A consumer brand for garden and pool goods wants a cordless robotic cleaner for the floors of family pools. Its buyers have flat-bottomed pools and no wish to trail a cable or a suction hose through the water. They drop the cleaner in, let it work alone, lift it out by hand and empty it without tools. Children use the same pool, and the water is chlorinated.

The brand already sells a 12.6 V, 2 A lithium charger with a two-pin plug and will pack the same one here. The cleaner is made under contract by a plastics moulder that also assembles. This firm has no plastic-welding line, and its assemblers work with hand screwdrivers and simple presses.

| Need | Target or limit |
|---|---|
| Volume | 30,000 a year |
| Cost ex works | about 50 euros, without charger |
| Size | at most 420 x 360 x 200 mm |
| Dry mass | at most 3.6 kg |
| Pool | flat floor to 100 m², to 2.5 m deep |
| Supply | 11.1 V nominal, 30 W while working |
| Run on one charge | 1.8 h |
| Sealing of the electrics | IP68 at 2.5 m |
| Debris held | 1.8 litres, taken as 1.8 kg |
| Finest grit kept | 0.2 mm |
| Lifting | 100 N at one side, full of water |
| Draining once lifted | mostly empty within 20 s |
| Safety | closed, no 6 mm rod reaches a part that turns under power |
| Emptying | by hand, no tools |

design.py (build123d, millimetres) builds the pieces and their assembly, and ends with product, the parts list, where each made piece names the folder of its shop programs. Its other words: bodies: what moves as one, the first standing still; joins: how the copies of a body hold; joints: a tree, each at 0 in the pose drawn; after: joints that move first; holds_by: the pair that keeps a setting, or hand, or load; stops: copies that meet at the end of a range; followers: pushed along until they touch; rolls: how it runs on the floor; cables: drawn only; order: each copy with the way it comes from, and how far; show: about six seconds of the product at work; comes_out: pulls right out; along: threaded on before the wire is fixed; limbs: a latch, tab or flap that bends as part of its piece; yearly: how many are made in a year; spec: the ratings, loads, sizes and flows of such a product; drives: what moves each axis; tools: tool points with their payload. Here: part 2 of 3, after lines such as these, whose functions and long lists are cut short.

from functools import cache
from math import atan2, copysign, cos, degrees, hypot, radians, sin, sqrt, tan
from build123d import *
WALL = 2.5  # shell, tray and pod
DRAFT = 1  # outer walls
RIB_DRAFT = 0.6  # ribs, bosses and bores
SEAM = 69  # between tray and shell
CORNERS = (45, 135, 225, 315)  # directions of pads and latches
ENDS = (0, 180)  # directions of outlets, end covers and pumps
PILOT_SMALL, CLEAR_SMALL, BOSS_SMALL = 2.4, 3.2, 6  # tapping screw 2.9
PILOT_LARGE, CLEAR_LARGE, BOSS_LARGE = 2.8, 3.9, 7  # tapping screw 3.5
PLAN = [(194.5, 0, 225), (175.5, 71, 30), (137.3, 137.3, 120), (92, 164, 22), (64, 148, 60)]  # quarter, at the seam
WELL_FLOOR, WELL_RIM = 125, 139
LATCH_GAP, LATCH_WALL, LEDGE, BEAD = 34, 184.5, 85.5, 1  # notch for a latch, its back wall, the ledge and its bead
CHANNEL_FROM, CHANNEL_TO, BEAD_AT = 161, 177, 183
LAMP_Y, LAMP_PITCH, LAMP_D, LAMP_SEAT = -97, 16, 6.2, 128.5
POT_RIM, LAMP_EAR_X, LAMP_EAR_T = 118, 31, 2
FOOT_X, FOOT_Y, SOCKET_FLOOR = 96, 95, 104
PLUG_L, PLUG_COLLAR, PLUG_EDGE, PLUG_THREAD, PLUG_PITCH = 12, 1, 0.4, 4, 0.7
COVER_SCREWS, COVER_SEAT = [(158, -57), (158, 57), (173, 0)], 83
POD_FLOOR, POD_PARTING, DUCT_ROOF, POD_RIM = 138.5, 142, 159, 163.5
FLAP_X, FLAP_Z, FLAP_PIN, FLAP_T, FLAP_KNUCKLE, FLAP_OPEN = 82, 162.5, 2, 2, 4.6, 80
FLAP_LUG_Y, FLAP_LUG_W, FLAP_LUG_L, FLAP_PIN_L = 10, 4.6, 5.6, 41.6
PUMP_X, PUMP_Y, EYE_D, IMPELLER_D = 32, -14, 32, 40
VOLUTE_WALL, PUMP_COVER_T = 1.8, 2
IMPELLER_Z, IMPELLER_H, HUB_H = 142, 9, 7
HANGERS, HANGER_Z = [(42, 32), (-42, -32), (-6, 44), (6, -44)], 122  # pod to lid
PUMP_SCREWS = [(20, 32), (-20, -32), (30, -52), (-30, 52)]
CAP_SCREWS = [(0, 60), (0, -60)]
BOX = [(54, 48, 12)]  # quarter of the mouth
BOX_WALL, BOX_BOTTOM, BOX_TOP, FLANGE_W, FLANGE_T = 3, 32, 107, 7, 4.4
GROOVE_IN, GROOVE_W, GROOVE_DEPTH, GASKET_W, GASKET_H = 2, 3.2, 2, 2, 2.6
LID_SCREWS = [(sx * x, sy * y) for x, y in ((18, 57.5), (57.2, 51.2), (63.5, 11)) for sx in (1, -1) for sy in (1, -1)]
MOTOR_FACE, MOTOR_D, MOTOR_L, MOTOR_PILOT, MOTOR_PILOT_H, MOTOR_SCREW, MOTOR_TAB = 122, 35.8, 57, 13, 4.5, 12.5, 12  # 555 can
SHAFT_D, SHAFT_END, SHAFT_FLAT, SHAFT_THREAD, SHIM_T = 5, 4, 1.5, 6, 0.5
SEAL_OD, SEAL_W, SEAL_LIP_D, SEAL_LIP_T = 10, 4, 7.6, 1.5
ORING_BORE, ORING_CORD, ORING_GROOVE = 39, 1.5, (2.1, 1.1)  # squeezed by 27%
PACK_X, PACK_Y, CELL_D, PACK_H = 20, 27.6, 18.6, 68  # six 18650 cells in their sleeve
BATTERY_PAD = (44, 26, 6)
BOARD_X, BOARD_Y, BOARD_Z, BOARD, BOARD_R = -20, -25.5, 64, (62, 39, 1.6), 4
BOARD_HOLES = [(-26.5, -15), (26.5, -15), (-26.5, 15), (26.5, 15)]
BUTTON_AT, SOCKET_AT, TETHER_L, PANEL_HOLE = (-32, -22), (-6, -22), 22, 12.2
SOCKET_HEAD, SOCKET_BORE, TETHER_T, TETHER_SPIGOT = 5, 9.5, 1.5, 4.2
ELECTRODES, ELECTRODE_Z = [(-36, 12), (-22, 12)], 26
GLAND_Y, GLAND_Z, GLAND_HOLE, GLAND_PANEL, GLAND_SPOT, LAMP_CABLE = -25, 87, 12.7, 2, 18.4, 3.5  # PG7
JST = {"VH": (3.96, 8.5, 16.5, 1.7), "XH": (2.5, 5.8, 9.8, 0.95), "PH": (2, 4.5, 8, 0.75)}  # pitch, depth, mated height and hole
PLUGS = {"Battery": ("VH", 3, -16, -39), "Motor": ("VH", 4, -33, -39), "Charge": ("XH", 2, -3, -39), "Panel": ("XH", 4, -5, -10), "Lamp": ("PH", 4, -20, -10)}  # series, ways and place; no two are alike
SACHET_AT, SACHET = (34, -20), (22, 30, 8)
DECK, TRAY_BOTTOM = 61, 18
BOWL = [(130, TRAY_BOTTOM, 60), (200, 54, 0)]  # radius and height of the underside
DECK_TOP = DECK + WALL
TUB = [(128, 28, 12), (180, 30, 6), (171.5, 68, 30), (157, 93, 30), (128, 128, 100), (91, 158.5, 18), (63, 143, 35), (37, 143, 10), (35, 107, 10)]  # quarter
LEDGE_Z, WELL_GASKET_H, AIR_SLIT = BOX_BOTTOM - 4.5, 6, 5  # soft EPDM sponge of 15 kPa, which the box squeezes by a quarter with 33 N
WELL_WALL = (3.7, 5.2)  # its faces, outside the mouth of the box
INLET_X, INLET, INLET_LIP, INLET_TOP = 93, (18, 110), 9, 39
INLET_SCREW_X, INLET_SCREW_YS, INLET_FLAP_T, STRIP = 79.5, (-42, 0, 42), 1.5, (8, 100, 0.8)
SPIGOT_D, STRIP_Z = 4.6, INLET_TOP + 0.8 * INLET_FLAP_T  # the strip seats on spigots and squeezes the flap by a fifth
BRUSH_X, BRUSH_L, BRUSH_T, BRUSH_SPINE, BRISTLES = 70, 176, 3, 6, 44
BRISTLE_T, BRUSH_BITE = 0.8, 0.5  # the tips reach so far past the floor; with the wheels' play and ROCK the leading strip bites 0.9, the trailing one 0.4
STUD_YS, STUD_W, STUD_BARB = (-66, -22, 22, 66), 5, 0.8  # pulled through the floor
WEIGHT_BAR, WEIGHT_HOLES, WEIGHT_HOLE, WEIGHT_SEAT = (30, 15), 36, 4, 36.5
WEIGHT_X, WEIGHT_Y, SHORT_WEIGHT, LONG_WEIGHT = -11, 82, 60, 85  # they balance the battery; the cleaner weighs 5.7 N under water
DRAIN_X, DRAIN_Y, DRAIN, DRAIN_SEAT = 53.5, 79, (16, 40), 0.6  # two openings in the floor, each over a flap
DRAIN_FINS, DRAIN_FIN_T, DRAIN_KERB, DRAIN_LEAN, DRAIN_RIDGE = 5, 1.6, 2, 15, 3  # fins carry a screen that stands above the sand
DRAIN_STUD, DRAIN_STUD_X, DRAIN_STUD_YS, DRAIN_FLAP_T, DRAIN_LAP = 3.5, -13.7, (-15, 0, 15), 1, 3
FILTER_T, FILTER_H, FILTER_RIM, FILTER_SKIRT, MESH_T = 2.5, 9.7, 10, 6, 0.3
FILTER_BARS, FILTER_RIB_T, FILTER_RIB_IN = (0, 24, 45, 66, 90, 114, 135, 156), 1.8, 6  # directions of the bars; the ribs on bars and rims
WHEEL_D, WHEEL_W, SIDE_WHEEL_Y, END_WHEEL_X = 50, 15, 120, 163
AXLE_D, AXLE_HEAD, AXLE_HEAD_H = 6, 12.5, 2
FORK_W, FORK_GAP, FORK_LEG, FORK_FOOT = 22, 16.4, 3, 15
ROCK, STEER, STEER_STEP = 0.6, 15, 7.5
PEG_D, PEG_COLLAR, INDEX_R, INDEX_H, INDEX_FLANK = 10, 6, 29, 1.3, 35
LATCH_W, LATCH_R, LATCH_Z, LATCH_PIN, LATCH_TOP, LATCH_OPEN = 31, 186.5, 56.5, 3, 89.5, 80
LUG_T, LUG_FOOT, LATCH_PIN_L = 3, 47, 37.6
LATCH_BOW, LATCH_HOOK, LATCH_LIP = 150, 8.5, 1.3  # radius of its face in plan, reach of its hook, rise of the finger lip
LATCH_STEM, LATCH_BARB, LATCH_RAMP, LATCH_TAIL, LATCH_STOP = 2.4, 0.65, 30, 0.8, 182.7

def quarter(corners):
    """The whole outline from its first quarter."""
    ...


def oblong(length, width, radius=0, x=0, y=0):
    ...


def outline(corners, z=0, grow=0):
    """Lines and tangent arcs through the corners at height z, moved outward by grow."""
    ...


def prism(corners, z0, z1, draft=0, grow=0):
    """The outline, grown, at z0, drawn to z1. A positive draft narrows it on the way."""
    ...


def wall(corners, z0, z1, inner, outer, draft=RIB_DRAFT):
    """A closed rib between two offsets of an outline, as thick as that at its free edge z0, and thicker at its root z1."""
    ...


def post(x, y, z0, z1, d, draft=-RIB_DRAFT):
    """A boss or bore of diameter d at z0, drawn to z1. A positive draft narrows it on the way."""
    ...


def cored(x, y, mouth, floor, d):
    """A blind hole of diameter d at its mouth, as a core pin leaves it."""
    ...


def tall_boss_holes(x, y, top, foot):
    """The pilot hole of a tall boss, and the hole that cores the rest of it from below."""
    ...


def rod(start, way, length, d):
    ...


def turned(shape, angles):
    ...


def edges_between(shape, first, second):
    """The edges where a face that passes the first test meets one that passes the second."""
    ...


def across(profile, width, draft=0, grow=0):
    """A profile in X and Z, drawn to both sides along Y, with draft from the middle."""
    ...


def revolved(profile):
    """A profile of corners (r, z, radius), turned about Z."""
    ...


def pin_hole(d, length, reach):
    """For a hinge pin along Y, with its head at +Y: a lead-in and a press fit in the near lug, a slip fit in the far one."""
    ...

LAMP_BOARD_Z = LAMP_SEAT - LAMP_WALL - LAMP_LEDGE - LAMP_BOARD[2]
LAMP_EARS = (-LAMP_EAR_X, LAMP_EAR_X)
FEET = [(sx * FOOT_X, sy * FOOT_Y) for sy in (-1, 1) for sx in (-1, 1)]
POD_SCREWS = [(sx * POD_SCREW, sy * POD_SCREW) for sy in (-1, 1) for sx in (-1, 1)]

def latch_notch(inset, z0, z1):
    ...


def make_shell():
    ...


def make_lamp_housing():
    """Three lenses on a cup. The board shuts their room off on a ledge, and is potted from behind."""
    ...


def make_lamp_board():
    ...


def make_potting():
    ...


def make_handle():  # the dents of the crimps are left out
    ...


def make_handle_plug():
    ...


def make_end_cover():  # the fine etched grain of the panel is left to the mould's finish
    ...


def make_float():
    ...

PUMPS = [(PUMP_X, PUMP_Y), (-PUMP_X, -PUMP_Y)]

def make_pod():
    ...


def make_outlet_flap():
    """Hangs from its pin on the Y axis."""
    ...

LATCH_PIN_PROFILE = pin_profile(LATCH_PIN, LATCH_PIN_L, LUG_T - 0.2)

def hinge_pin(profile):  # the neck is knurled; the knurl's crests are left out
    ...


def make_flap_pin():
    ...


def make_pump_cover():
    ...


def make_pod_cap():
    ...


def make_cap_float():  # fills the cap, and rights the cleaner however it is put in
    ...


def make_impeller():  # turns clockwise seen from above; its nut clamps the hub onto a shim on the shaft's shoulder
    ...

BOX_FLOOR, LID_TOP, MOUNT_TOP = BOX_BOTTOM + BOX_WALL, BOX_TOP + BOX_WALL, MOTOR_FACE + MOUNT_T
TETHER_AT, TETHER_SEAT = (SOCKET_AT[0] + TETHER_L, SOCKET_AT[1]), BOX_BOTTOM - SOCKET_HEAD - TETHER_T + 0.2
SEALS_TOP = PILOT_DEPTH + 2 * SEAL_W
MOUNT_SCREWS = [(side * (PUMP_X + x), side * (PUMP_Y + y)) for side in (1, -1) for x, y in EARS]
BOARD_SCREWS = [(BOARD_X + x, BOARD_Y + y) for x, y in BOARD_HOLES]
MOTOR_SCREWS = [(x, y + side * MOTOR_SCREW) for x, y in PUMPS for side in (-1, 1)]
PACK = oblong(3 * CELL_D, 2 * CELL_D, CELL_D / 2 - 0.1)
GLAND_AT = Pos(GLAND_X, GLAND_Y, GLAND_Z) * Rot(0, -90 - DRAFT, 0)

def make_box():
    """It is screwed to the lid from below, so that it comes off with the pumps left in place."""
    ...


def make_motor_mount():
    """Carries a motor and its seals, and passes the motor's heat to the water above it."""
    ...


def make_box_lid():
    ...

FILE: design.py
def make_box_gasket():  # as moulded; the lid squeezes it to the groove's depth
    inner = GROOVE_IN + (GROOVE_W - GASKET_W) / 2
    with BuildPart() as gasket:
        add(wall(quarter(BOX), 0, GASKET_H, inner, inner + GASKET_W, 0))
        fillet(gasket.edges().filter_by(Plane.XY), 0.5)
    return gasket.part


def make_socket_cap():
    """Plugs the charging socket from below; z = 0 lies on the socket's face."""
    with BuildPart() as cap:
        with BuildSketch():
            Circle(8)
            with Locations((TETHER_L / 2, 0)):
                Rectangle(TETHER_L, 4)
            with Locations((TETHER_L, 0)):
                Circle(4.5)
                Circle(TETHER_SPIGOT / 2, mode=Mode.SUBTRACT)
            with Locations((-9, 0)):
                RectangleRounded(8, 7, 2)  # pull tab
        extrude(amount=-TETHER_T)
        add(revolved([(3.2, 0, 0), (SOCKET_BORE / 2 + 0.5, 0, 0), (SOCKET_BORE / 2 + 0.5, 3, 0), (SOCKET_BORE / 2 - 0.3, 4, 0), (3.3, 4, 0)]))
    return cap.part


def make_battery_pad():
    with BuildPart() as pad:
        with BuildSketch():
            RectangleRounded(*BATTERY_PAD[:2], 4)
        extrude(amount=BATTERY_PAD[2])
    return pad.part


def make_main_board():
    with BuildPart() as board:
        with BuildSketch():
            RectangleRounded(*BOARD[:2], BOARD_R)
            with Locations(*BOARD_HOLES):
                Circle(CLEAR_SMALL / 2, mode=Mode.SUBTRACT)
            for series, ways, x, y in PLUGS.values():
                with Locations((x - BOARD_X, y - BOARD_Y)), GridLocations(JST[series][0], 0, ways, 1):
                    Circle(JST[series][3] / 2, mode=Mode.SUBTRACT)
        extrude(amount=BOARD[2])
    return board.part


# ---------------------------------------------------------------- tray

WHEELS = [(END_WHEEL_X, 0, 180), (-END_WHEEL_X, 0, 0), (0, -SIDE_WHEEL_Y, 0), (0, SIDE_WHEEL_Y, 180)]  # x, y, and the way of the index tab
INLET_SCREWS = [(side * INLET_SCREW_X, y) for side in (1, -1) for y in INLET_SCREW_YS]
WEIGHT_SCREWS = [(WEIGHT_X + x * WEIGHT_HOLES / 2, y * WEIGHT_Y) for y in (1, -1) for x in (1, -1)]
FLOOR_TOP = TRAY_BOTTOM + WALL
DRAINS = [Pos(DRAIN_X, y) for y in (DRAIN_Y, -DRAIN_Y)]
DRAIN_FOOT, DRAIN_L = DRAIN[0] / 2 + DRAIN_KERB, DRAIN[1] + 2 * DRAIN_KERB  # half the width of a screen at the floor, and its length
DRAIN_APEX = FLOOR_TOP + DRAIN_FOOT / tan(radians(DRAIN_LEAN))
DRAIN_FLAP = oblong(DRAIN[0] / 2 + 2 * DRAIN_LAP - DRAIN_STUD_X, DRAIN[1] + 2 * DRAIN_LAP, 3, (DRAIN[0] / 2 + DRAIN_STUD_X) / 2)


def bowl(inset):
    """The tray's underside: flat in the middle, rising toward the rim."""
    (knee, low, radius), (rim, high, _) = BOWL
    lift = inset / cos(atan2(high - low, rim - knee))
    knee -= (lift - inset) * (rim - knee) / (high - low)
    return Rot(0, 0, 35) * revolved([(0, low + inset, 0), (knee, low + inset, radius - inset), (rim, high + lift, 0), (rim, 90, 0), (0, 90, 0)])


@cache
def tray_skin(inset):
    with BuildPart() as rim:
        add(prism(quarter(PLAN), SEAM, DECK + inset, DRAFT, -inset))
        if not inset:
            fillet(rim.edges().group_by(Axis.Z)[0], 1.5)
        add(turned(latch_notch(inset, SEAM + 1, DECK - 1), CORNERS), mode=Mode.SUBTRACT)
    with BuildPart() as tub:
        add(prism(quarter(TUB), DECK + WALL + 0.5, TRAY_BOTTOM - 2, DRAFT, -inset))
        add(bowl(inset), mode=Mode.INTERSECT)
        fillet(edges_between(tub.part, lambda face: face.bounding_box().max.Z < DECK, lambda face: True), 4.5 - inset)
    with BuildPart() as skin:
        add([rim.part, tub.part])
        add(prism(quarter(BOX), LEDGE_Z - WALL + inset, TRAY_BOTTOM - 1, -DRAFT, 3 + inset), mode=Mode.SUBTRACT)
        for y, length in ((WEIGHT_Y, SHORT_WEIGHT), (-WEIGHT_Y, LONG_WEIGHT)):
            add(prism(oblong(length + 1.6, WEIGHT_BAR[0] + 1.6, 1, WEIGHT_X, y), WEIGHT_SEAT + inset, TRAY_BOTTOM - 1, -DRAFT, inset), mode=Mode.SUBTRACT)
    return skin.part


def latch_lugs():
    """Both lugs of the latch on the X axis."""
    inner = LATCH_W / 2 + 0.4
    side = [(176, SEAM, 0), (176, LUG_FOOT + 3, 0), (184, LUG_FOOT, 3), (190.2, LUG_FOOT, 3), (190.5, SEAM, 0)]
    with BuildPart() as stop:  # the open latch's tail rises against four ribs
        add([prism(oblong(4.5, 2, 0, LATCH_STOP - 2.25, 7 * (k - 1.5)), DECK + 1, LATCH_Z - 3, RIB_DRAFT) for k in range(4)])
        with Locations(Pos(LATCH_R, 0, LATCH_Z) * Rot(0, LATCH_OPEN, 0) * Pos(LATCH_TAIL, 0, 0)):
            Box(10, LATCH_W, 20, align=(Align.MIN, Align.CENTER, Align.CENTER), mode=Mode.SUBTRACT)
    with BuildPart() as lugs:
        for y in (inner + LUG_T / 2, -inner - LUG_T / 2):
            add(prism(oblong(30, LUG_T, 0, 180, y), SEAM, LUG_FOOT, RIB_DRAFT))
        add(across(side, 2 * LATCH_W), mode=Mode.INTERSECT)
        add(stop.part)
    return lugs.part


def index_tooth(length):
    """A ridge along X, with its crest at z = INDEX_H and its foot sunk below z = 0."""
    foot = (INDEX_H + 0.3) / tan(radians(INDEX_FLANK))
    return Plane.YZ * prism([(-foot, -0.3, 0), (foot, -0.3, 0), (0, INDEX_H, 0.3)], INDEX_R - length / 2, INDEX_R + length / 2)


def fork_seat(steers):
    """The collar for a fork's peg, the ribs that limit or stop its turning, and the teeth for its index tab, which lies toward +X."""
    flank, drop = FORK_GAP / 2 + FORK_LEG, 0 if steers else ROCK
    with BuildPart() as seat:
        add(post(0, 0, DECK + PEG_COLLAR - drop, DECK + 1, PEG_D + 4.4))
        if steers:
            for side in (1, -1):
                add(turned(prism(oblong(6, 2, 0, FORK_W / 2 - 3, side * (flank + 1.05)), DECK - 3, DECK + 1), [end + side * STEER for end in ENDS]))
            teeth = round(2 * STEER / STEER_STEP) + 2
            add(turned(Pos(0, 0, DECK) * Rot(180, 0, 0) * index_tooth(4), [(k - (teeth - 1) / 2) * STEER_STEP for k in range(teeth)]))
        else:
            add(prism(oblong(FORK_W - 4, 2 * flank + 1), DECK - drop, DECK + 1))
            add([prism(oblong(FORK_W - 4, 2, 0, 0, side * (flank + 1.2)), DECK - drop - 3, DECK + 1) for side in (1, -1)])
    return seat.part


def drain_tent():
    """The kerb and fins that carry a drain's screen."""
    low = TRAY_BOTTOM - DRAIN_SEAT
    foot = (DRAIN_APEX - low) * tan(radians(DRAIN_LEAN))
    pitch = (DRAIN_L - DRAIN_FIN_T - 0.7) / (DRAIN_FINS - 1)
    with BuildPart() as tent:
        add(wall(oblong(*DRAIN), FLOOR_TOP + DRAIN_KERB, low, 0, DRAIN_KERB + 0.2))
        add([prism(oblong(4 * DRAIN_FOOT, DRAIN_FIN_T, 0, 0, (k - (DRAIN_FINS - 1) / 2) * pitch), DRAIN_APEX - 8, low, -RIB_DRAFT) for k in range(DRAIN_FINS)])
        add(across([(-foot, low, 0), (foot, low, 0), (0, DRAIN_APEX, DRAIN_RIDGE)], 2 * DRAIN_L), mode=Mode.INTERSECT)
    return tent.part


@cache
def make_tray():
    inlet = oblong(*INLET, 6, INLET_X)
    groove = oblong(BRUSH_T, BRUSH_L, 0, BRUSH_X)
    with BuildPart() as outside:
        add(tray_skin(0))
        add(turned(latch_lugs(), CORNERS))
    with BuildPart() as tray:
        add(outside.part)
        add(tray_skin(WALL), mode=Mode.SUBTRACT)
        add(wall(quarter(BOX), DECK_TOP, LEDGE_Z - 1, *WELL_WALL))  # the well for the sealed box
        add(turned(prism(inlet, INLET_TOP, TRAY_BOTTOM + 1, -RIB_DRAFT, 2), ENDS) + turned(prism(inlet, INLET_LIP, TRAY_BOTTOM + 1, -RIB_DRAFT, 2.1), ENDS))
        add(turned(wall(groove, TRAY_BOTTOM - BRUSH_SPINE + 1, TRAY_BOTTOM + 1, 0, 1.6), ENDS))
        add([post(x, y, STRIP_Z, INLET_TOP - 1, SPIGOT_D, 0) for x, y in INLET_SCREWS])
        add([post(x, y, INLET_TOP, FLOOR_TOP - 1, BOSS_LARGE) for x, y in INLET_SCREWS] + [post(x, y, WEIGHT_SEAT + 15, WEIGHT_SEAT + 1, BOSS_LARGE) for x, y in WEIGHT_SCREWS])
        add([Pos(x, y) * Rot(0, 0, way) * fork_seat(bool(x)) for x, y, way in WHEELS])
        add([at * prism(DRAIN_FLAP, TRAY_BOTTOM - DRAIN_SEAT, TRAY_BOTTOM + 1) for at in DRAINS])
        openings = [prism(quarter(BOX), LEDGE_Z - 4, LEDGE_Z + 1, 0, -8)] + turned(prism(inlet, INLET_TOP + 1, INLET_LIP - 1, -RIB_DRAFT), ENDS)
        openings += [post(x, y, DECK + PEG_COLLAR + 1, DECK - 1, PEG_D + 0.3) for x, y, _ in WHEELS]
        openings += [slot for y in STUD_YS for slot in turned(prism(oblong(BRUSH_T - 0.4, STUD_W, 0, BRUSH_X, y), TRAY_BOTTOM - 1, FLOOR_TOP + 1), ENDS)]
        for at in DRAINS:
            openings += [at * prism(oblong(DRAIN[0] + 1, DRAIN[1] + 1), TRAY_BOTTOM - 1, FLOOR_TOP + 1)]
            openings += [at * post(DRAIN_STUD_X, y, TRAY_BOTTOM - 1, FLOOR_TOP + 1, DRAIN_STUD, 0) for y in DRAIN_STUD_YS]
        add(openings, mode=Mode.SUBTRACT)
        add([at * drain_tent() for at in DRAINS])
        holes = [cored(x, y, WEIGHT_SEAT, WEIGHT_SEAT + 13, PILOT_LARGE) for x, y in WEIGHT_SCREWS] + [hole for x, y in INLET_SCREWS for hole in tall_boss_holes(x, y, INLET_TOP, TRAY_BOTTOM)]
        holes += turned(Pos(LATCH_R, 0, LATCH_Z) * pin_hole(LATCH_PIN, LATCH_PIN_L, LATCH_W), CORNERS)
        add(holes, mode=Mode.SUBTRACT)
    return tray.part


LATCH_FACE = 3.6  # from the pin to the latch's outer face


def latch_recess(depth=0.9):
    """The sunk panel of a latch's face, with three grip grooves cut below it."""
    face = Plane.YZ.offset(LATCH_FACE)
    with BuildPart() as recess:
        add(face * prism(oblong(LATCH_W - 7, 17, 2, 0, 18), -depth, 1, -30, -0.5))
        add([face * prism(oblong(LATCH_W - 7, 1.8, 0.7, 0, z), -0.6, 1) for z in (6.6, 3.6, 0.6)])
    return recess.part


def make_latch():
    """About its pin on the Y axis; +X is outward. The stem is the spring that lets the barb over the bead."""
    top, hook, stem, slope = LATCH_TOP - LATCH_Z, LEDGE + BEAD + 0.05 - LATCH_Z, LATCH_FACE - LATCH_STEM, tan(radians(LATCH_RAMP))
    barb, low = BEAD_AT - 0.1 - LATCH_R, hook - LATCH_BARB
    crest = barb - LATCH_BARB / slope
    lip = [(crest + 1, top, 4), (-LATCH_HOOK, top + LATCH_LIP, 0.6), (-LATCH_HOOK, low + (LATCH_HOOK + crest - 0.3) * slope, 0.4)]
    side = [(LATCH_FACE, -5.5, 1), (LATCH_FACE, top - 0.6, 2), *lip, (crest - 0.3, low, 0), (crest, low, 0), (barb, hook, 0), (stem, hook, 0.8), (stem, 4.5, 2), (-3, 2, 2), (-3, -2, 2), (LATCH_TAIL, -3.6, 0), (LATCH_TAIL, -5.5, 0.6)]
    with BuildPart() as latch:
        add(across(side, LATCH_W, RIB_DRAFT))
        add(post(LATCH_FACE + 0.05 - LATCH_BOW, 0, -10, 40, 2 * LATCH_BOW, 0), mode=Mode.INTERSECT)
        add(prism(oblong(30, LATCH_W + 0.2, 2.5, 14.9 - LATCH_HOOK), -10, 40), mode=Mode.INTERSECT)
        add(latch_recess(), mode=Mode.SUBTRACT)
        add([Plane.XZ * post(0, 0, 0, end, LATCH_PIN + 0.15) for end in (LATCH_W, -LATCH_W)], mode=Mode.SUBTRACT)
    return latch.part


def make_latch_pin():
    return hinge_pin(LATCH_PIN_PROFILE)


FORK_TOP = DECK - ROCK - 0.05
FORK_CROWN, TAB_T, TAB_W = FORK_TOP - 3, 1.6, 8


def fork_gap(low=0):
    """The room for the wheel between a fork's legs."""
    return prism(oblong(FORK_W + 6, FORK_GAP), FORK_CROWN, low, -RIB_DRAFT)


@cache
def make_fork():
    barb = DECK - ROCK + PEG_COLLAR + 0.1
    leg = [(-FORK_W / 2, FORK_FOOT, 3), (FORK_W / 2, FORK_FOOT, 3), (FORK_W / 2, FORK_TOP, 0), (-FORK_W / 2, FORK_TOP, 0)]
    tab = [(FORK_W / 2 - 1, FORK_CROWN, 0), (INDEX_R + 2.5, FORK_CROWN, 0), (INDEX_R + 2.5, FORK_CROWN + TAB_T, 0), (FORK_W / 2 - 1, FORK_CROWN + TAB_T, 0)]
    with BuildPart() as peg:
        add(revolved([(0, FORK_TOP - 1, 0), (PEG_D / 2, FORK_TOP - 1, 0), (PEG_D / 2, barb, 0), (PEG_D / 2 + 0.7, barb, 0), (PEG_D / 2 + 0.7, barb + 0.6, 0), (PEG_D / 2 - 0.8, barb + 4, 0), (0, barb + 4, 0)]))
        add(across(oblong(5, 20, 1, 0, FORK_TOP + 9.6), 2 * PEG_D, -RIB_DRAFT), mode=Mode.SUBTRACT)
        add(prism(oblong(20, 7), FORK_TOP - 2, barb + 5), mode=Mode.INTERSECT)
    with BuildPart() as fork:
        add(across(leg, FORK_GAP + 2 * FORK_LEG, RIB_DRAFT))
        fillet([edge for edge in fork.edges() if abs((edge @ 0.5).Y) > FORK_GAP / 2 + FORK_LEG - 0.1 and (edge @ 0.5).Z < FORK_CROWN], 1)
        add([peg.part, across(tab, TAB_W), Pos(0, 0, FORK_TOP - INDEX_H) * index_tooth(2.4)])
        add(fork_gap(), mode=Mode.SUBTRACT)
        add(rod((0, -FORK_GAP, WHEEL_D / 2), (0, 1, 0), 2 * FORK_GAP, AXLE_D - 0.08), mode=Mode.SUBTRACT)
    return fork.part


def make_wheel():
    """About Z; the plain face looks up, the cored one down."""
    r, w, bore = WHEEL_D / 2, WHEEL_W / 2, AXLE_D / 2 + 0.12
    with BuildPart() as wheel:
        add(revolved([(bore, 0, 0), (bore + 0.1, w + 0.3, 0), (6, w + 0.3, 0), (6.3, w, 0), (r - 0.2, w, 3), (r, 0, 0), (r - 0.2, -w, 2), (r - 2.7, -w, 0), (r - 3, w - WALL, 1), (bore + 2.7, w - WALL, 0), (bore + 2.4, -w - 0.3, 0), (bore + 0.1, -w - 0.3, 0)]))
        add(turned(prism(oblong(r - 6, 1.3, 0, r / 2 + 1.2), -w + 1.5, w - 1, -RIB_DRAFT), range(0, 360, 60)))
    return wheel.part


AXLE_L = FORK_GAP + 2 * FORK_LEG
AXLE_PROFILE = [(0, AXLE_HEAD_H), (AXLE_HEAD / 2 - 0.8, AXLE_HEAD_H), (AXLE_HEAD / 2, AXLE_HEAD_H - 0.8), (AXLE_HEAD / 2, 0), (AXLE_D / 2, 0), (AXLE_D / 2, 0.5 - AXLE_L), (AXLE_D / 2 - 0.3, -AXLE_L), (0, -AXLE_L)]


def make_axle():  # knurled under the head; the knurl's crests are left out
    with BuildPart() as axle:
        with BuildSketch(Plane.XZ):
            Polygon(*AXLE_PROFILE, align=None)
        revolve(axis=Axis.Z)
    return axle.part


def make_filter_mesh():  # 180 micron nylon
    with BuildPart() as mesh:
        add(prism(quarter(TUB), 0, MESH_T, 0, -WALL - 2.1))
        add(prism(quarter(BOX), 0, MESH_T, 0, WELL_WALL[1] + 2.1), mode=Mode.SUBTRACT)
    return mesh.part


@cache
def make_filter_frame():
    """Ribbed against the pump's suction. The floors of the shell's bays hold its rib down round the end wheels."""
    ways, lip = [way + end for way in FILTER_BARS for end in ENDS], WELL_WALL[1] + 0.2
    ring = FILTER_RIM - 1  # the inner rib, outside the box's
    with BuildPart() as bars:
        add(turned(prism(oblong(200, 4, 0, 100), 0, FILTER_T), ways))
        add(prism(quarter(TUB), 0, FILTER_T, 0, -2), mode=Mode.INTERSECT)
    with BuildPart() as ribs:
        add(turned(prism(oblong(160, FILTER_RIB_T, 0, 120), FILTER_H - 0.5, 1, -RIB_DRAFT), ways))
        add(prism(quarter(TUB), 0, FILTER_H, 0, -FILTER_RIB_IN - FILTER_RIB_T / 2), mode=Mode.INTERSECT)
        add(prism(quarter(BOX), 0, FILTER_H, 0, ring + FILTER_RIB_T / 2), mode=Mode.SUBTRACT)
    with BuildPart() as frame:
        add(wall(quarter(TUB), 0, FILTER_T, 1 - FILTER_RIM, 1, 0))
        add([bars.part, prism(quarter(BOX), 0, FILTER_T, 0, 3 + FILTER_RIM)])
        add([wall(quarter(TUB), FILTER_H, 1, -FILTER_RIB_IN - FILTER_RIB_T, -FILTER_RIB_IN), wall(quarter(BOX), FILTER_H, 1, ring, ring + FILTER_RIB_T)])
        add(ribs.part)
        add(wall(quarter(TUB), -FILTER_SKIRT, 1, -WALL - 1.6, -WALL - 0.35))
        add(wall(quarter(BOX), -FILTER_SKIRT, 1, lip, lip + 1.3))  # slides on the well's wall, closer than the mesh is wide
        add(prism(quarter(BOX), -FILTER_SKIRT - 0.1, 1 - FILTER_SKIRT, 30, lip + 0.5), mode=Mode.SUBTRACT)  # lead-in
        add(prism(quarter(BOX), 0, FILTER_T, 0, 3), mode=Mode.SUBTRACT)
        add(make_filter_mesh(), mode=Mode.SUBTRACT)
    return frame.part


def filter_lip(corners, foot, reach):
    """A soft lip under a skirt of the filter frame. Its crest leans by its reach, out or in, onto the tray's wall."""
    way = copysign(1, reach)
    face, back = [(0, 0), (2.5, reach), (3.5, 0.1 * way)], [(0, -0.7 * way), (3.5, -0.2 * way)]
    outer, inner = [Solid.make_loft([outline(corners, -FILTER_SKIRT - drop, foot + lean) for drop, lean in rows], ruled=True) for rows in ((face, back) if way > 0 else (back, face))]
    with BuildPart() as lip:
        add(outer.cut(inner))
    return lip.part


def make_outer_lip():
    return filter_lip(quarter(TUB), -WALL - 0.45, 0.75)


def make_inner_lip():
    return filter_lip(quarter(BOX), WELL_WALL[1] + 0.75, -1.05)


def make_well_gasket():
    with BuildPart() as gasket:
        add(wall(quarter(BOX), 0, WELL_GASKET_H, -7.5, -1.5, 0))
        add(prism(oblong(20, AIR_SLIT, 0, -BOX[0][0], ELECTRODES[0][1]), 0, WELL_GASKET_H), mode=Mode.SUBTRACT)  # lets the air out from under the box
    return gasket.part


INLET_FLAP = (INLET_X + INLET[0] / 2 + 3 - INLET_SCREW_X + STRIP[0] / 2 + 1, INLET[1] + 6)


def make_inlet_flap():
    with BuildPart() as flap:
        with BuildSketch():
            with Locations((INLET_FLAP[0] / 2 - STRIP[0] / 2 - 1, 0)):
                RectangleRounded(*INLET_FLAP, 5)
            with Locations(*[(0, y) for y in INLET_SCREW_YS]):
                Circle(SPIGOT_D / 2 + 0.1, mode=Mode.SUBTRACT)
        extrude(amount=INLET_FLAP_T)
    return flap.part


def make_flap_strip():
    with BuildPart() as strip:
        with BuildSketch():
            RectangleRounded(*STRIP[:2], 2)
            with Locations(*[(0, y) for y in INLET_SCREW_YS]):
                Circle(CLEAR_SMALL / 2, mode=Mode.SUBTRACT)
        extrude(amount=STRIP[2])
    return strip.part


def make_drain_flap():  # suction holds it to its seat at z = 0, and it swings down when the cleaner is lifted out
    r, top = DRAIN_STUD / 2, WALL + DRAIN_SEAT
    stud = revolved([(0, -0.5, 0), (r, -0.5, 0), (r, top, 0), (r + 0.7, top, 0), (r + 0.7, top + 0.6, 0), (1, top + 3, 0), (0, top + 3, 0)])
    with BuildPart() as flap:
        add(prism(DRAIN_FLAP, -DRAIN_FLAP_T, 0))
        add([Pos(DRAIN_STUD_X, y) * stud for y in DRAIN_STUD_YS])
    return flap.part


SCREEN_FOOT = (DRAIN_FOOT, FLOOR_TOP)


def make_drain_screen():  # 180 micron nylon, folded over the fins
    lean, (x, z) = radians(DRAIN_LEAN), SCREEN_FOOT
    out, rise = x + MESH_T * cos(lean), z + MESH_T * sin(lean)
    fold = [(x, z, 0), (0, DRAIN_APEX, DRAIN_RIDGE), (-x, z, 0), (-out, rise, 0), (0, DRAIN_APEX + MESH_T / sin(lean), DRAIN_RIDGE + MESH_T), (out, rise, 0)]
    with BuildPart() as screen:
        add(across(fold, DRAIN_L))
    return screen.part


def make_brush():  # hangs from z = 0
    pitch, reach = BRUSH_L / BRISTLES, TRAY_BOTTOM + BRUSH_BITE
    with BuildPart() as brush:
        with BuildSketch(Plane.YZ):
            Rectangle(BRUSH_L - 0.2, BRUSH_SPINE, align=(Align.CENTER, Align.MAX))
        extrude(amount=BRUSH_T / 2 + 0.1, both=True)
        with BuildSketch(Plane.YZ):
            with GridLocations(pitch, 0, BRISTLES, 1):
                Rectangle(pitch - 1.6, reach, align=(Align.CENTER, Align.MAX))
        extrude(amount=BRISTLE_T / 2, both=True)
        with BuildSketch(Plane.YZ), Locations(*[(y, 0) for y in STUD_YS]):
            Rectangle(STUD_W, WALL, align=(Align.CENTER, Align.MIN))
            with Locations((0, WALL)):
                Trapezoid(STUD_W + 2 * STUD_BARB, 6, 70, align=(Align.CENTER, Align.MIN))
        extrude(amount=BRUSH_T / 2 - 0.2, both=True)
    return brush.part


def trim_weight(length):
    with BuildPart() as weight:
        Box(length, *WEIGHT_BAR, align=(Align.CENTER, Align.CENTER, Align.MIN))
        with GridLocations(WEIGHT_HOLES, 0, 2, 1):
            Hole(WEIGHT_HOLE / 2)
    return weight.part


def make_trim_weight():
    return trim_weight(SHORT_WEIGHT)


def make_long_weight():
    return trim_weight(LONG_WEIGHT)


# ---------------------------------------------------------------- bought parts


def pan_screw(d, length, head, high, point):
    with BuildPart() as screw:
        add(revolved([(0, high, 0), (head / 2, high, high / 2), (head / 2, 0, 0), (d / 2, 0, 0), (d / 2, point - length, 0), (max(d / 2 - point / 2, 0.3), -length, 0), (0, -length, 0)]))
        with BuildSketch(Plane.XY.offset(high)):
            Rectangle(head / 2, d / 5)
            Rectangle(d / 5, head / 2)
        extrude(amount=-high / 2, mode=Mode.SUBTRACT)
    return screw.part


def make_small_screw(length):
    return pan_screw(2.9, length, 5.5, 2.4, 2.3)


def make_large_screw(length):
    return pan_screw(3.5, length, 6.6, 2.9, 2.8)


def make_m3_screw(length):
    return pan_screw(3, length, 5.6, 2.4, 0.4)


def make_m4_screw(length):
    return pan_screw(4, length, 8, 3.1, 0.5)


def make_washer(bore, outside, thick):
    with BuildPart() as washer:
        Cylinder(outside / 2, thick, align=(Align.CENTER, Align.CENTER, Align.MIN))
        Hole(bore / 2)
    return washer.part


def make_nut(d, flats, high, collar=0):
    with BuildPart() as nut:
        with BuildSketch():
            RegularPolygon(flats / 2, 6, major_radius=False)
        extrude(amount=high)
        if collar:
            Cylinder(flats / 2 - 0.2, high + collar, align=(Align.CENTER, Align.CENTER, Align.MIN))
        Hole(d / 2)
    return nut.part


def make_motor():  # 555 can; the face is z = 0; plus on the tab at -X turns it clockwise, seen from above
    down = Align.CENTER, Align.CENTER, Align.MAX
    with BuildPart() as motor:
        Cylinder(MOTOR_D / 2, MOTOR_L - 5, align=down)
        fillet(motor.edges().sort_by(Axis.Z)[-1], 0.9)
        Cylinder(MOTOR_D / 2 - 0.5, MOTOR_L, align=down)  # end cap
        with Locations((0, 0, MOTOR_PILOT_H)):
            Cylinder(MOTOR_PILOT / 2, MOTOR_PILOT_H + MOTOR_L + 3, align=down)  # both bearings
            Cylinder(SHAFT_D / 2 + 0.02, MOTOR_L + 4, align=down, mode=Mode.SUBTRACT)
        with Locations((-MOTOR_TAB, 0, -MOTOR_L), (MOTOR_TAB, 0, -MOTOR_L)):
            Box(0.5, 3.6, 6, align=down)
        with Locations((0, -MOTOR_SCREW), (0, MOTOR_SCREW)):
            Cylinder(1.5, 5, align=down, mode=Mode.SUBTRACT)
    return motor.part


SHOULDER = IMPELLER_Z - MOTOR_FACE
THREAD_FOOT = SHOULDER + HUB_H - 0.3  # short of the hub's top, so that the nut clamps the hub

def make_motor_shaft():  # its steps are chamfered, and pass the seals under a fitting sleeve
    r, end, tip = SHAFT_D / 2, SHAFT_END / 2, THREAD_FOOT + SHAFT_THREAD
    with BuildPart() as shaft:
        with BuildSketch(Plane.XZ):
            Polygon((0, 1 - MOTOR_L), (r, 1 - MOTOR_L), (r, SHOULDER - 0.6), (r - 0.2, SHOULDER), (end, SHOULDER), (end, THREAD_FOOT - 0.6), (end - 0.3, THREAD_FOOT), (1.5, THREAD_FOOT), (1.5, tip - 0.3), (1.2, tip), (0, tip), align=None)
        revolve(axis=Axis.Z)
        with Locations((SHAFT_FLAT, 0, SHOULDER + SHIM_T / 2)):
            Box(SHAFT_D, SHAFT_D, HUB_H, align=(Align.MIN, Align.CENTER, Align.MIN), mode=Mode.SUBTRACT)
    return shaft.part


def make_o_ring():
    with BuildPart() as ring:
        Torus((ORING_BORE + ORING_CORD) / 2, ORING_CORD / 2)
    return ring.part


def make_shaft_seal():  # the lip opens toward the water at +z
    r, outer = SHAFT_D / 2, SEAL_OD / 2 + 0.08  # its rubber coat is oversize
    with BuildPart() as seal:
        with BuildSketch(Plane.XZ):
            Polygon((r + 0.6, 0), (outer - 0.2, 0), (outer, 0.3), (outer, SEAL_W), (outer - 0.9, SEAL_W), (outer - 0.9, 1), (r + 1.2, 1), (r + 1.2, 2.8), (r + 0.5, 2.8), (r, 2.2), (r + 0.5, 1), align=None)
        revolve(axis=Axis.Z)
    return seal.part


def make_battery():
    with BuildPart() as pack:
        with BuildSketch():
            with GridLocations(CELL_D, CELL_D, 3, 2):
                Circle(CELL_D / 2 - 0.1)
            Rectangle(2 * CELL_D, 2 * CELL_D - 5)
            Rectangle(3 * CELL_D - 5, CELL_D)
        extrude(amount=PACK_H - 3)
        add(prism(PACK, PACK_H - 3, PACK_H))  # protection board under the sleeve
    return pack.part


def make_button_body():
    with BuildPart() as body:
        add(revolved([(4.6, 2, 0), (6.2, 2, 0), (7.5, 1.2, 0), (7.5, 0, 0), (6, 0, 0), (6, -12, 0), (5, -12, 0), (5, -18, 0), (0, -18, 0), (0, -2.1, 0), (4.6, -2.1, 0)]))
        with Locations((-2.5, 0, -20.5), (2.5, 0, -20.5)):
            Box(0.5, 2.2, 5)
    return body.part


def make_button():
    with BuildPart() as button:
        add(revolved([(0, 2.3, 0), (4.5, 2.3, 0.3), (4.5, -0.6, 0), (0, -0.6, 0)]))
    return button.part


def make_socket():  # two recessed pins
    r = SOCKET_BORE / 2
    with BuildPart() as socket:
        add(revolved([(r, SOCKET_HEAD, 0), (8, SOCKET_HEAD, 0.6), (8, 0, 0), (6, 0, 0), (6, -11, 0), (0, -11, 0), (0, -4, 0), (r, -4, 0)]))
        with Locations((-2, 0, -6.5), (2, 0, -6.5)):
            Cylinder(0.75, 19)
    return socket.part


def make_gland():  # PG7, with its seal and dome nut
    with BuildPart() as gland:
        add(revolved([(0, 21, 0), (7.2, 21, 4), (7.2, 0, 0), (6.25, 0, 0), (6.25, -7, 0), (0, -7, 0)]))
        for low, high in ((1, 5), (6, 13)):
            with BuildSketch(Plane.XY.offset(low)):
                RegularPolygon(7.5, 6, major_radius=False)
            extrude(amount=high - low)
        Hole(LAMP_CABLE / 2 + 0.1)
    return gland.part


def make_solder_tag():
    with BuildPart() as tag:
        with BuildSketch():
            Circle(2.75)
            with Locations((5.25, 0)):
                SlotCenterToCenter(10.5, 3)
            Circle(1.6, mode=Mode.SUBTRACT)
        extrude(amount=0.3)
    return tag.part


def make_sachet():
    with BuildPart() as sachet:
        Box(*SACHET, align=(Align.CENTER, Align.CENTER, Align.MIN))
        fillet(sachet.edges(), 3)
    return sachet.part


def make_header(series, ways):
    """A keyed JST header, standing on the board."""
    pitch, depth, high, _ = JST[series]
    up, width = (Align.CENTER, Align.CENTER, Align.MIN), (ways - 1) * pitch + 3.9
    with BuildPart() as header:
        Box(width, depth, 0.6 * high, align=up)
        add(make_plug(series, ways), mode=Mode.SUBTRACT)
    return header.part


def make_plug(series, ways):
    """Its plug, pushed home."""
    pitch, depth, high, _ = JST[series]
    up, width = (Align.CENTER, Align.CENTER, Align.MIN), (ways - 1) * pitch + 2.5
    with BuildPart() as plug:
        with Locations((0, 0, 0.2 * high)):
            Box(width, depth - 1.6, 0.8 * high, align=up)
        with Locations((0, depth / 2 - 0.8, 0.2 * high)):
            Box(width / 2, 1.6, 0.7 * high, align=up)  # key
        add(rod((-width / 4, 0.8 - depth / 2, 0.4 * high), (1, 0, 0), width / 2, 0.8))  # clicks into the header's wall
    return plug.part


# ---------------------------------------------------------------- places


def up(x, y, z):
    return Pos(x, y, z)


def down(x, y, z):
    return Pos(x, y, z) * Rot(180, 0, 0)


def both_ends(place):
    return turned(place, ENDS)


FORKS = [Pos(x, y, ROCK if x else 0) * Rot(0, 0, way) for x, y, way in WHEELS]
HUBS = [Pos(x, y, WHEEL_D / 2 + (ROCK if x else 0)) * Rot(-90 if way == 180 and not x else 90, 0, 0) for x, y, way in WHEELS]
BOARD_FACE = BOARD_Z + BOARD[2]
SEAL_RING, TAG_T, WASHER_T = 1, 0.3, 0.5
END_SCREWS = [(side * x, side * y) for side in (1, -1) for x, y in COVER_SCREWS]

if __name__ == "__main__":
    short, small, long, large, m4 = make_small_screw(9.5), make_small_screw(13), make_small_screw(16), make_large_screw(13), make_m4_screw(8)
    latch, fork, wheel, axle, plug = make_latch(), make_fork(), make_wheel(), make_axle(), make_handle_plug()
    latch_pin, flap_pin, seal, sealing_washer = make_latch_pin(), make_flap_pin(), make_shaft_seal(), make_washer(3.6, 7.5, SEAL_RING)
    lock_nut, panel_nut, drain_flap, drain_screen = make_nut(3, 5.5, 2.4, 1.6), make_nut(12, 14, 3), make_drain_flap(), make_drain_screen()
    headers, plugs = ({name: up(x, y, BOARD_FACE) * make(series, ways) for name, (series, ways, x, y) in PLUGS.items()} for make in (make_header, make_plug))
    assembly = Compound(children=[
        make_tray(),  # Tray-1
        *[at * fork for at in FORKS],  # Fork
        *[at * wheel for at in HUBS],  # Wheel
        *[at * Pos(0, 0, AXLE_L / 2) * axle for at in HUBS],  # Axle
        *turned(Pos(LATCH_R, 0, LATCH_Z) * latch, CORNERS),  # Latch
        *turned(Pos(LATCH_R, LATCH_PIN_L / 2, LATCH_Z) * Rot(-90, 0, 0) * latch_pin, CORNERS),  # Latch pin
        *both_ends(Pos(BRUSH_X, 0, TRAY_BOTTOM) * make_brush()),  # Brush strip
        *both_ends(Pos(INLET_SCREW_X, 0, INLET_TOP) * make_inlet_flap()),  # Inlet flap
        *both_ends(Pos(INLET_SCREW_X, 0, STRIP_Z) * make_flap_strip()),  # Flap strip
        *[up(x, y, STRIP_Z + STRIP[2]) * small for x, y in INLET_SCREWS],  # Strip screw
        *[at * Pos(0, 0, TRAY_BOTTOM - DRAIN_SEAT) * drain_flap for at in DRAINS],  # Drain flap
        *[at * drain_screen for at in DRAINS],  # Drain screen
        up(WEIGHT_X, WEIGHT_Y, WEIGHT_SEAT - WEIGHT_BAR[1]) * make_trim_weight(),  # Trim weight-1
        up(WEIGHT_X, -WEIGHT_Y, WEIGHT_SEAT - WEIGHT_BAR[1]) * make_long_weight(),  # Long weight-1
        *[down(x, y, WEIGHT_SEAT - WEIGHT_BAR[1]) * at for at in [make_large_screw(25)] for x, y in WEIGHT_SCREWS],  # Weight screw
        up(0, 0, LEDGE_Z) * make_well_gasket(),  # Well gasket-1
        up(0, 0, DECK_TOP) * make_filter_frame(),  # Filter frame-1
        up(0, 0, DECK_TOP) * make_filter_mesh(),  # Filter mesh-1
        up(0, 0, DECK_TOP) * make_outer_lip(),  # Outer lip-1
        up(0, 0, DECK_TOP) * make_inner_lip(),  # Inner lip-1
        make_shell(),  # Shell-1
        *both_ends(make_end_cover()),  # End cover
        *both_ends(make_float()),  # Float
        *[down(x, y, COVER_SEAT - WALL) * large for x, y in END_SCREWS],  # Cover screw
        *both_ends(make_handle()),  # Handle
        *[up(x, y, SOCKET_FLOOR) * plug for x, y in FEET],  # Handle plug
        *[up(x, y, SOCKET_FLOOR - WALL - 0.8) * at for at in [make_washer(4.3, 9, 0.8)] for x, y in FEET],  # Handle washer
        *[down(x, y, SOCKET_FLOOR - WALL - 0.8) * m4 for x, y in FEET],  # Handle screw
        up(0, LAMP_Y, 0) * make_lamp_housing(),  # Lamp housing-1
        *[down(x, LAMP_Y, POT_RIM) * short for x in LAMP_EARS],  # Lamp screw
        up(0, LAMP_Y, LAMP_BOARD_Z) * make_lamp_board(),  # Lamp board-1
        up(0, LAMP_Y, LAMP_BOARD_Z) * make_potting(),  # Potting-1
        make_pod(),  # Pod-1
        *[down(x, y, WELL_FLOOR - WALL) * large for x, y in POD_SCREWS],  # Pod screw
        *both_ends(Pos(FLAP_X, 0, FLAP_Z) * make_outlet_flap()),  # Outlet flap
        *both_ends(Pos(FLAP_X, FLAP_PIN_L / 2, FLAP_Z) * Rot(-90, 0, 0) * flap_pin),  # Flap pin
        up(0, 0, DUCT_ROOF) * make_pump_cover(),  # Pump cover-1
        *[up(x, y, DUCT_ROOF + PUMP_COVER_T) * small for x, y in PUMP_SCREWS],  # Pump screw
        make_pod_cap(),  # Pod cap-1
        make_cap_float(),  # Cap float-1
        *[down(x, y, DUCT_ROOF - WALL) * long for x, y in CAP_SCREWS],  # Cap screw
        *[up(x, y, HANGER_Z + WALL) * large for x, y in HANGERS],  # Hanger screw
        *both_ends(Pos(PUMP_X, PUMP_Y, IMPELLER_Z) * make_impeller()),  # Impeller
        *both_ends(Pos(PUMP_X, PUMP_Y, IMPELLER_Z) * make_washer(SHAFT_END + 0.05, 8, SHIM_T)),  # Impeller shim
        *both_ends(Pos(PUMP_X, PUMP_Y, IMPELLER_Z + HUB_H) * make_washer(3.2, 7, WASHER_T)),  # Impeller washer
        *both_ends(Pos(PUMP_X, PUMP_Y, IMPELLER_Z + HUB_H + WASHER_T) * lock_nut),  # Impeller nut
        *both_ends(Pos(PUMP_X, PUMP_Y, MOTOR_FACE) * make_motor()),  # Motor
        *both_ends(Pos(PUMP_X, PUMP_Y, MOTOR_FACE) * make_motor_shaft()),  # Motor shaft
        *both_ends(Pos(PUMP_X, PUMP_Y, MOTOR_FACE) * make_motor_mount()),  # Motor mount
        *both_ends(Pos(PUMP_X, PUMP_Y, MOTOR_FACE + ORING_GROOVE[1] / 2) * make_o_ring()),  # Mount seal
        *[up(x, y, MOUNT_TOP) * small for x, y in MOUNT_SCREWS],  # Mount screw
        *[up(x, y, MOTOR_FACE + SEALS_TOP - k * SEAL_W) * seal for x, y in PUMPS for k in (1, 2)],  # Shaft seal
        *[up(x, y, MOUNT_TOP) * sealing_washer for x, y in MOTOR_SCREWS],  # Motor washer
        *[up(x, y, MOUNT_TOP + SEAL_RING) * at for at in [make_m3_screw(8)] for x, y in MOTOR_SCREWS],  # Motor screw
        make_box_lid(),  # Box lid-1
        up(BOARD_X, BOARD_Y, BOARD_Z) * make_main_board(),  # Main board-1
        *[up(x, y, BOARD_FACE) * short for x, y in BOARD_SCREWS],  # Board screw
        headers["Battery"],  # Battery header-1
        plugs["Battery"],  # Battery plug-1
        headers["Motor"],  # Motor header-1
        plugs["Motor"],  # Motor plug-1
        headers["Charge"],  # Charge header-1
        plugs["Charge"],  # Charge plug-1
        headers["Panel"],  # Panel header-1
        plugs["Panel"],  # Panel plug-1
        headers["Lamp"],  # Lamp header-1
        plugs["Lamp"],  # Lamp plug-1
        make_box(),  # Box-1
        up(0, 0, BOX_TOP - GROOVE_DEPTH) * make_box_gasket(),  # Box gasket-1
        *[down(x, y, BOX_TOP - FLANGE_T) * small for x, y in LID_SCREWS],  # Lid screw
        up(PACK_X, PACK_Y, BOX_FLOOR) * make_battery(),  # Battery-1
        up(PACK_X, PACK_Y, BOX_FLOOR + PACK_H) * make_battery_pad(),  # Battery pad-1
        up(*SACHET_AT, BOX_FLOOR) * make_sachet(),  # Desiccant-1
        down(*BUTTON_AT, BOX_BOTTOM) * make_button_body(),  # Button body-1
        down(*BUTTON_AT, BOX_BOTTOM) * make_button(),  # Button-1
        up(*BUTTON_AT, BOX_FLOOR) * panel_nut,  # Button nut-1
        down(*SOCKET_AT, BOX_BOTTOM) * make_socket(),  # Charging socket-1
        up(*SOCKET_AT, BOX_FLOOR) * panel_nut,  # Socket nut-1
        up(*SOCKET_AT, BOX_BOTTOM - SOCKET_HEAD) * make_socket_cap(),  # Socket cap-1
        down(*TETHER_AT, TETHER_SEAT) * make_small_screw(6.5),  # Tether screw-1
        *[down(x, y, ELECTRODE_Z - SEAL_RING) * at for at in [make_m3_screw(16)] for x, y in ELECTRODES],  # Electrode
        *[up(x, y, ELECTRODE_Z - SEAL_RING) * sealing_washer for x, y in ELECTRODES],  # Electrode washer
        *[up(x, y, BOX_FLOOR) * Rot(0, 0, -90) * at for at in [make_solder_tag()] for x, y in ELECTRODES],  # Solder tag
        *[up(x, y, BOX_FLOOR + TAG_T) * lock_nut for x, y in ELECTRODES],  # Electrode nut
        GLAND_AT * make_gland(),  # Gland-1
        GLAND_AT * Pos(0, 0, -GLAND_PANEL - 5) * make_nut(12.5, 18, 5),  # Gland nut-1
    ])


# ---------------------------------------------------------------- product


def copies(name, count, first=1):
    return [f"{name}-{k}" for k in range(first, first + count)]


def made(material, finish, **more):
    return {"material": material, "finish": finish, **more}


def bought(name, material, finish, grams, **more):
    return {"bought": name, "material": material, "finish": finish, "grams": grams, **more}


def stainless(name):
    return {"bought": name, "material": "stainless steel 316", "finish": "stainless steel"}


def thread(male, d, pitch, z0, z1, x=0, y=0):
    return {"male": male, "d": d, "pitch": pitch, "from": [x, y, z0], "to": [x, y, z1]}


def put(names, way=None, travel=30, **more):
    return {"put": [names] if isinstance(names, str) else names, **({"from": list(way), "travel": travel} if way else {}), **more}


def polar(radius, angle, z=0):
    return [radius * cos(radians(angle)), radius * sin(radians(angle)), z]


def lead(d, colour, *corners):
    """A wire of the upper half through its corners, bent at three and a half diameters."""
    points = [Vector(c) for c in corners]
    ways = [(b - a).normalized() for a, b in zip(points, points[1:])]
    stops = [(points[0], ways[0])]
    for here, a, b in zip(points[1:], ways, ways[1:]):
        run = 3.5 * d * tan(radians(a.get_angle(b)) / 2)
        stops += [(here - a * run, a), (here + b * run, b)]
    return {"d": d, "finish": f"{colour} rubber", "through": [["upper half", list(at), list(way)] for at, way in stops + [(points[-1], ways[-1])]]}


def wire(plug, pin, d, colour, level, *way):
    """From a pin of a plug up to its level, across to the first point of its way, and along that to its terminal."""
    series, ways, x, y = PLUGS[plug]
    pitch, _, high, _ = JST[series]
    x += (pin - (ways + 1) / 2) * pitch
    return lead(d, colour, (x, y, BOARD_FACE + high), (x, y, level), (*way[0][:2], level), *way[way[0][2] == level:])


def under(riser, level, terminal):
    """Down past the board's edge, across at a level, and up or down to a terminal."""
    return (*riser, level), (*terminal[:2], level), terminal


UP, DOWN = (0, 0, 1), (0, 0, -1)
BLACK, MATT = "black plastic", "#1e1f21 plastic"
MOTOR = "brushed DC motor 555, 12 V 30 W, 3000 rpm, with a 5 mm stainless shaft, stepped, flatted and threaded"
BUTTON = "sealed panel push button 12 mm, latching on-off, 2 A, IP68, with its sealing ring"
SOCKET = "waterproof 2-pin charging socket M12, 12.6 V 3 A, IP68, with its sealing ring"
BONDED = "bonded seal M3, 3.6 x 7.5 x 1, stainless with a nitrile lip"
GLAND = "cable gland PG7, cable 3 to 6.5 mm, nylon, IP68, with its sealing ring"
PACK_FACE, TAB_Z = PACK_Y - CELL_D, MOTOR_FACE - MOTOR_L - 6
PACK_LEAD_X, PACK_LEAD_Z = PACK_X - CELL_D + 5, BOX_FLOOR + PACK_H - 1.5
LATCHES = [f"latch {k}" for k in range(1, 5)]
WHEEL_NAMES = ["front wheel", "rear wheel", "right wheel", "left wheel"]

pieces = {
    "Tray": made("ABS", BLACK),
    "Shell": made("ABS", "#9bd02a plastic"),
    "End cover": made("ABS", BLACK),
    "Pod": made("ABS", MATT),
    "Pod cap": made("ABS", MATT),
    "Pump cover": made("ABS", BLACK),
    "Outlet flap": made("acetal (POM)", BLACK),
    "Impeller": made("PP-GF30", "white plastic"),
    "Box": made("ABS", "dark grey plastic"),
    "Box lid": made("ABS", "dark grey plastic"),
    "Box gasket": made("silicone", "orange rubber"),
    "Socket cap": made("silicone", "black rubber"),
    "Battery pad": made("foam", "black foam"),
    "Well gasket": made("foam", "black foam"),
    "Float": made("foam", "white foam"),
    "Cap float": made("foam", "white foam"),
    "Latch": made("acetal (POM)", BLACK),
    "Fork": made("acetal (POM)", BLACK),
    "Wheel": made("PP", BLACK),
    "Axle": made("stainless steel 316", "blackened steel"),
    "Latch pin": made("stainless steel 316", "stainless steel"),
    "Flap pin": made("stainless steel 316", "stainless steel"),
    "Handle": made("stainless steel 316", "stainless steel"),
    "Handle plug": made("stainless steel 316", "stainless steel", threads=[thread(False, PLUG_THREAD, PLUG_PITCH, 0, PLUG_L)]),
    "Lamp housing": made("PC", "clear"),
    "Motor mount": made("stainless steel 316", "stainless steel"),
    "Filter frame": made("PP", "light grey plastic"),
    "Filter mesh": made("fabric", "white fabric"),
    "Outer lip": made("TPE", "light grey rubber"),
    "Inner lip": made("TPE", "light grey rubber"),
    "Inlet flap": made("silicone", "light grey rubber"),
    "Flap strip": made("stainless steel 316", "stainless steel"),
    "Drain flap": made("silicone", "light grey rubber"),
    "Drain screen": made("fabric", "white fabric"),
    "Brush strip": made("TPE", "black rubber"),
    "Trim weight": made("stainless steel 316", "stainless steel"),
    "Long weight": made("stainless steel 316", "stainless steel"),
    "Main board": made("FR4", "green plastic"),
    "Lamp board": made("FR4", "green plastic"),
}
pieces = {name: {"folder": name.lower().replace(" ", "_"), **piece} for name, piece in pieces.items()} | {
    "Motor": bought(MOTOR, "steel", "zinc steel", 205, threads=[thread(False, 3, 0.5, 0, -5, 0, y) for y in (-MOTOR_SCREW, MOTOR_SCREW)]),
    "Motor shaft": bought(MOTOR, "stainless steel 316", "stainless steel", 13, threads=[thread(True, 3, 0.5, THREAD_FOOT + SHAFT_THREAD, THREAD_FOOT)]),
    "Shaft seal": bought("rotary shaft seal 5 x 10 x 4, nbr", "rubber NBR", "black rubber", 0.4),
    "Mount seal": {"bought": f"ORING {ORING_BORE}x{ORING_CORD}", "material": "rubber EPDM", "finish": "black rubber"},
    "Impeller shim": bought("shim washer DIN 988, 4 x 8 x 0.5, stainless", "stainless steel 316", "stainless steel", 0.15),
    "Battery": bought("lithium-ion battery pack 3S2P 18650, 11.1 V 6000 mAh, with protection board and thermistor", "lithium-ion cells", "blue plastic", 305),
    "Desiccant": bought("silica gel sachet 5 g, self-adhesive", "card", "white paper", 5),
    "Potting": bought("epoxy potting resin", "resin", BLACK, 4),
    "Button body": bought(BUTTON, "stainless steel 316", "stainless steel", 5, threads=[thread(True, 12, 0.75, 0, -12)]),
    "Button": bought(BUTTON, "stainless steel 316", "stainless steel", 0.8),
    "Button nut": bought(BUTTON, "nickel brass", "nickel", 1.1, threads=[thread(False, 12, 0.75, 0, 3)]),
    "Charging socket": bought(SOCKET, "PA6", BLACK, 3, threads=[thread(True, 12, 0.75, 0, -11)]),
    "Socket nut": bought(SOCKET, "nickel brass", "nickel", 1.1, threads=[thread(False, 12, 0.75, 0, 3)]),
    "Gland": bought(GLAND, "PA6", "light grey plastic", 4.2, threads=[thread(True, 12.5, 1.27, 0, -7)]),
    "Gland nut": bought(GLAND, "PA6", "light grey plastic", 0.9, threads=[thread(False, 12.5, 1.27, 0, 5)]),
    **{f"{name} {part}": bought(f"JST {series} connector, {ways} pins, {amps} A, keyed header and plug", "PA6", "white plastic", round(ways * grams, 1))
       for name, (series, ways, _, _) in PLUGS.items() for amps, grams in [{"VH": (10, 0.3), "XH": (3, 0.1), "PH": (2, 0.05)}[series]] for part in ("header", "plug")},
    "Solder tag": bought("solder tag M3, straight", "brass", "tin", 0.1),
    "Motor washer": bought(BONDED, "stainless steel 316", "stainless steel", 0.2),
    "Electrode washer": bought(BONDED, "stainless steel 316", "stainless steel", 0.2),
    **{name: stainless(size) for name, size in {
        "Handle screw": "ISO7045 M4x8", "Motor screw": "ISO7045 M3x8",  # both come with a locking patch, which is left out
        "Handle washer": "ISO7089 M4", "Electrode": "ISO7045 M3x16", "Electrode nut": "ISO10511 M3", "Impeller nut": "ISO10511 M3", "Impeller washer": "ISO7089 M3",
        "Tether screw": "TAPPING 2.9x6.5", "Lamp screw": "TAPPING 2.9x9.5", "Mount screw": "TAPPING 2.9x13", "Board screw": "TAPPING 2.9x9.5", "Strip screw": "TAPPING 2.9x13", "Pump screw": "TAPPING 2.9x13",
        "Lid screw": "TAPPING 2.9x13", "Cap screw": "TAPPING 2.9x16", "Cover screw": "TAPPING 3.5x13", "Pod screw": "TAPPING 3.5x13",
        "Hanger screw": "TAPPING 3.5x13", "Weight screw": "TAPPING 3.5x25"}.items()},
}

HEADERS, LEAD_PLUGS = ([f"{name} {part}-1" for name in PLUGS] for part in ("header", "plug"))
UPPER_HALF = HEADERS + LEAD_PLUGS + [copy for name, count in {
    "Shell": 1, "End cover": 2, "Float": 2, "Cover screw": 6, "Handle": 2, "Handle plug": 4, "Handle washer": 4, "Handle screw": 4, "Lamp housing": 1, "Lamp board": 1, "Potting": 1,
    "Lamp screw": 2, "Cap float": 1, "Motor mount": 2, "Mount seal": 2, "Mount screw": 6,
    "Pod": 1, "Pod screw": 4, "Flap pin": 2, "Pump cover": 1, "Pump screw": 4, "Pod cap": 1, "Cap screw": 2, "Hanger screw": 4, "Motor": 2, "Shaft seal": 4, "Motor washer": 4,
    "Motor screw": 4, "Box lid": 1, "Main board": 1, "Board screw": 4, "Box": 1, "Box gasket": 1, "Lid screw": 12, "Battery": 1, "Battery pad": 1, "Desiccant": 1, "Button body": 1,
    "Button nut": 1, "Charging socket": 1, "Socket nut": 1, "Socket cap": 1, "Tether screw": 1, "Electrode": 2, "Electrode washer": 2, "Solder tag": 2, "Electrode nut": 2,
    "Gland": 1, "Gland nut": 1}.items() for copy in copies(name, count)]

product = {
    "name": "Cordless robotic pool floor cleaner",
    "yearly": 30000,
    "pieces": pieces,
    "bodies": {
        "chassis": ["Tray-1"],
        "upper half": UPPER_HALF,
        "front fork": ["Fork-1", "Axle-1"],
        "rear fork": ["Fork-2", "Axle-2"],
        **{name: [f"Wheel-{k}"] for k, name in enumerate(WHEEL_NAMES, 1)},
        **{name: [f"Latch-{k}"] for k, name in enumerate(LATCHES, 1)},
        **{f"rotor {end}": [f"Motor shaft-{k}", f"Impeller shim-{k}", f"Impeller-{k}", f"Impeller washer-{k}", f"Impeller nut-{k}"] for k, end in enumerate("AB", 1)},
        **{f"flap {end}": [f"Outlet flap-{k}"] for k, end in enumerate("AB", 1)},
        "button": ["Button-1"],
    },
    "joins": [
        *[[f"Axle-{k}", f"Fork-{k}", "press"] for k in range(1, 5)],
        *[[fork, "Tray-1", "snap"] for fork in copies("Fork", 4)],
        *[[pin, "Tray-1", "press"] for pin in copies("Latch pin", 4)],
        *[[soft, "Tray-1", "snap"] for soft in copies("Drain flap", 2) + copies("Brush strip", 2)],
        *[[sheet, "Tray-1", "glue"] for sheet in copies("Drain screen", 2) + ["Well gasket-1"]],
        ["Filter frame-1", "Filter mesh-1", "overmould"],
        *[[lip, "Filter frame-1", "overmould"] for lip in ("Outer lip-1", "Inner lip-1")],
        ["Filter frame-1", "Tray-1", "rests"],  # when the latches are shut, ribs of shell and box trap it
        *[[f"Handle plug-{k}", f"Handle-{2 if k < 3 else 1}", "crimp"] for k in range(1, 5)],
        *[[part, "Lamp housing-1", "glue"] for part in ("Lamp board-1", "Potting-1")],  # a bead on the ledge holds the board, and the resin back
        ["Lamp board-1", "Potting-1", "glue"],
        *[[pin, "Pod-1", "press"] for pin in copies("Flap pin", 2)],
        *[[f"Shaft seal-{k}", f"Motor mount-{(k + 1) // 2}", "press"] for k in range(1, 5)],
        *[[header, "Main board-1", "solder"] for header in HEADERS],
        *[[plug, header, "snap"] for plug, header in zip(LEAD_PLUGS, HEADERS)],
        ["Battery pad-1", "Battery-1", "glue"],
        ["Desiccant-1", "Box-1", "glue"],
    ],
    "joints": [
        *[{"name": name, "type": "hinge", "on": "chassis", "moves": name, "at": polar(LATCH_R, angle, LATCH_Z), "axis": polar(1, angle + 90), "range": [0, LATCH_OPEN], "holds_by": [f"Latch-{k}", "Shell-1"]} for k, (name, angle) in enumerate(zip(LATCHES, CORNERS), 1)],
        {"name": "lift off", "type": "slide", "on": "chassis", "moves": "upper half", "at": [0, 0, SEAM], "axis": [0, 0, 1], "range": [0, 60], "comes_out": True, "holds_by": "hand", "after": {name: LATCH_OPEN for name in LATCHES}},
        *[{"name": f"{end} steering", "type": "hinge", "on": "chassis", "moves": f"{end} fork", "at": [WHEELS[k][0], 0, DECK], "axis": [0, 0, 1], "range": [-STEER, STEER], "holds_by": [f"Fork-{k + 1}", "Tray-1"]} for k, end in enumerate(("front", "rear"))],
        *[{"name": name, "type": "hinge", "on": on, "moves": name, "at": list(hub.position), "axis": [0, 1, 0]} for name, on, hub in zip(WHEEL_NAMES, ("front fork", "rear fork", "chassis", "chassis"), HUBS)],
        *[{"name": f"pump {end}", "type": "hinge", "on": "upper half", "moves": f"rotor {end}", "at": [x, y, MOTOR_FACE], "axis": [0, 0, -1]} for end, (x, y) in zip("AB", PUMPS)],
        *[{"name": f"outlet {end}", "type": "hinge", "on": "upper half", "moves": f"flap {end}", "at": [side * FLAP_X, 0, FLAP_Z], "axis": [0, -side, 0], "range": [0, FLAP_OPEN], "holds_by": "load"} for end, side in zip("AB", (1, -1))],
        {"name": "start", "type": "slide", "on": "upper half", "moves": "button", "at": [*BUTTON_AT, BOX_BOTTOM], "axis": [0, 0, 1], "range": [0, 1.5]},
    ],
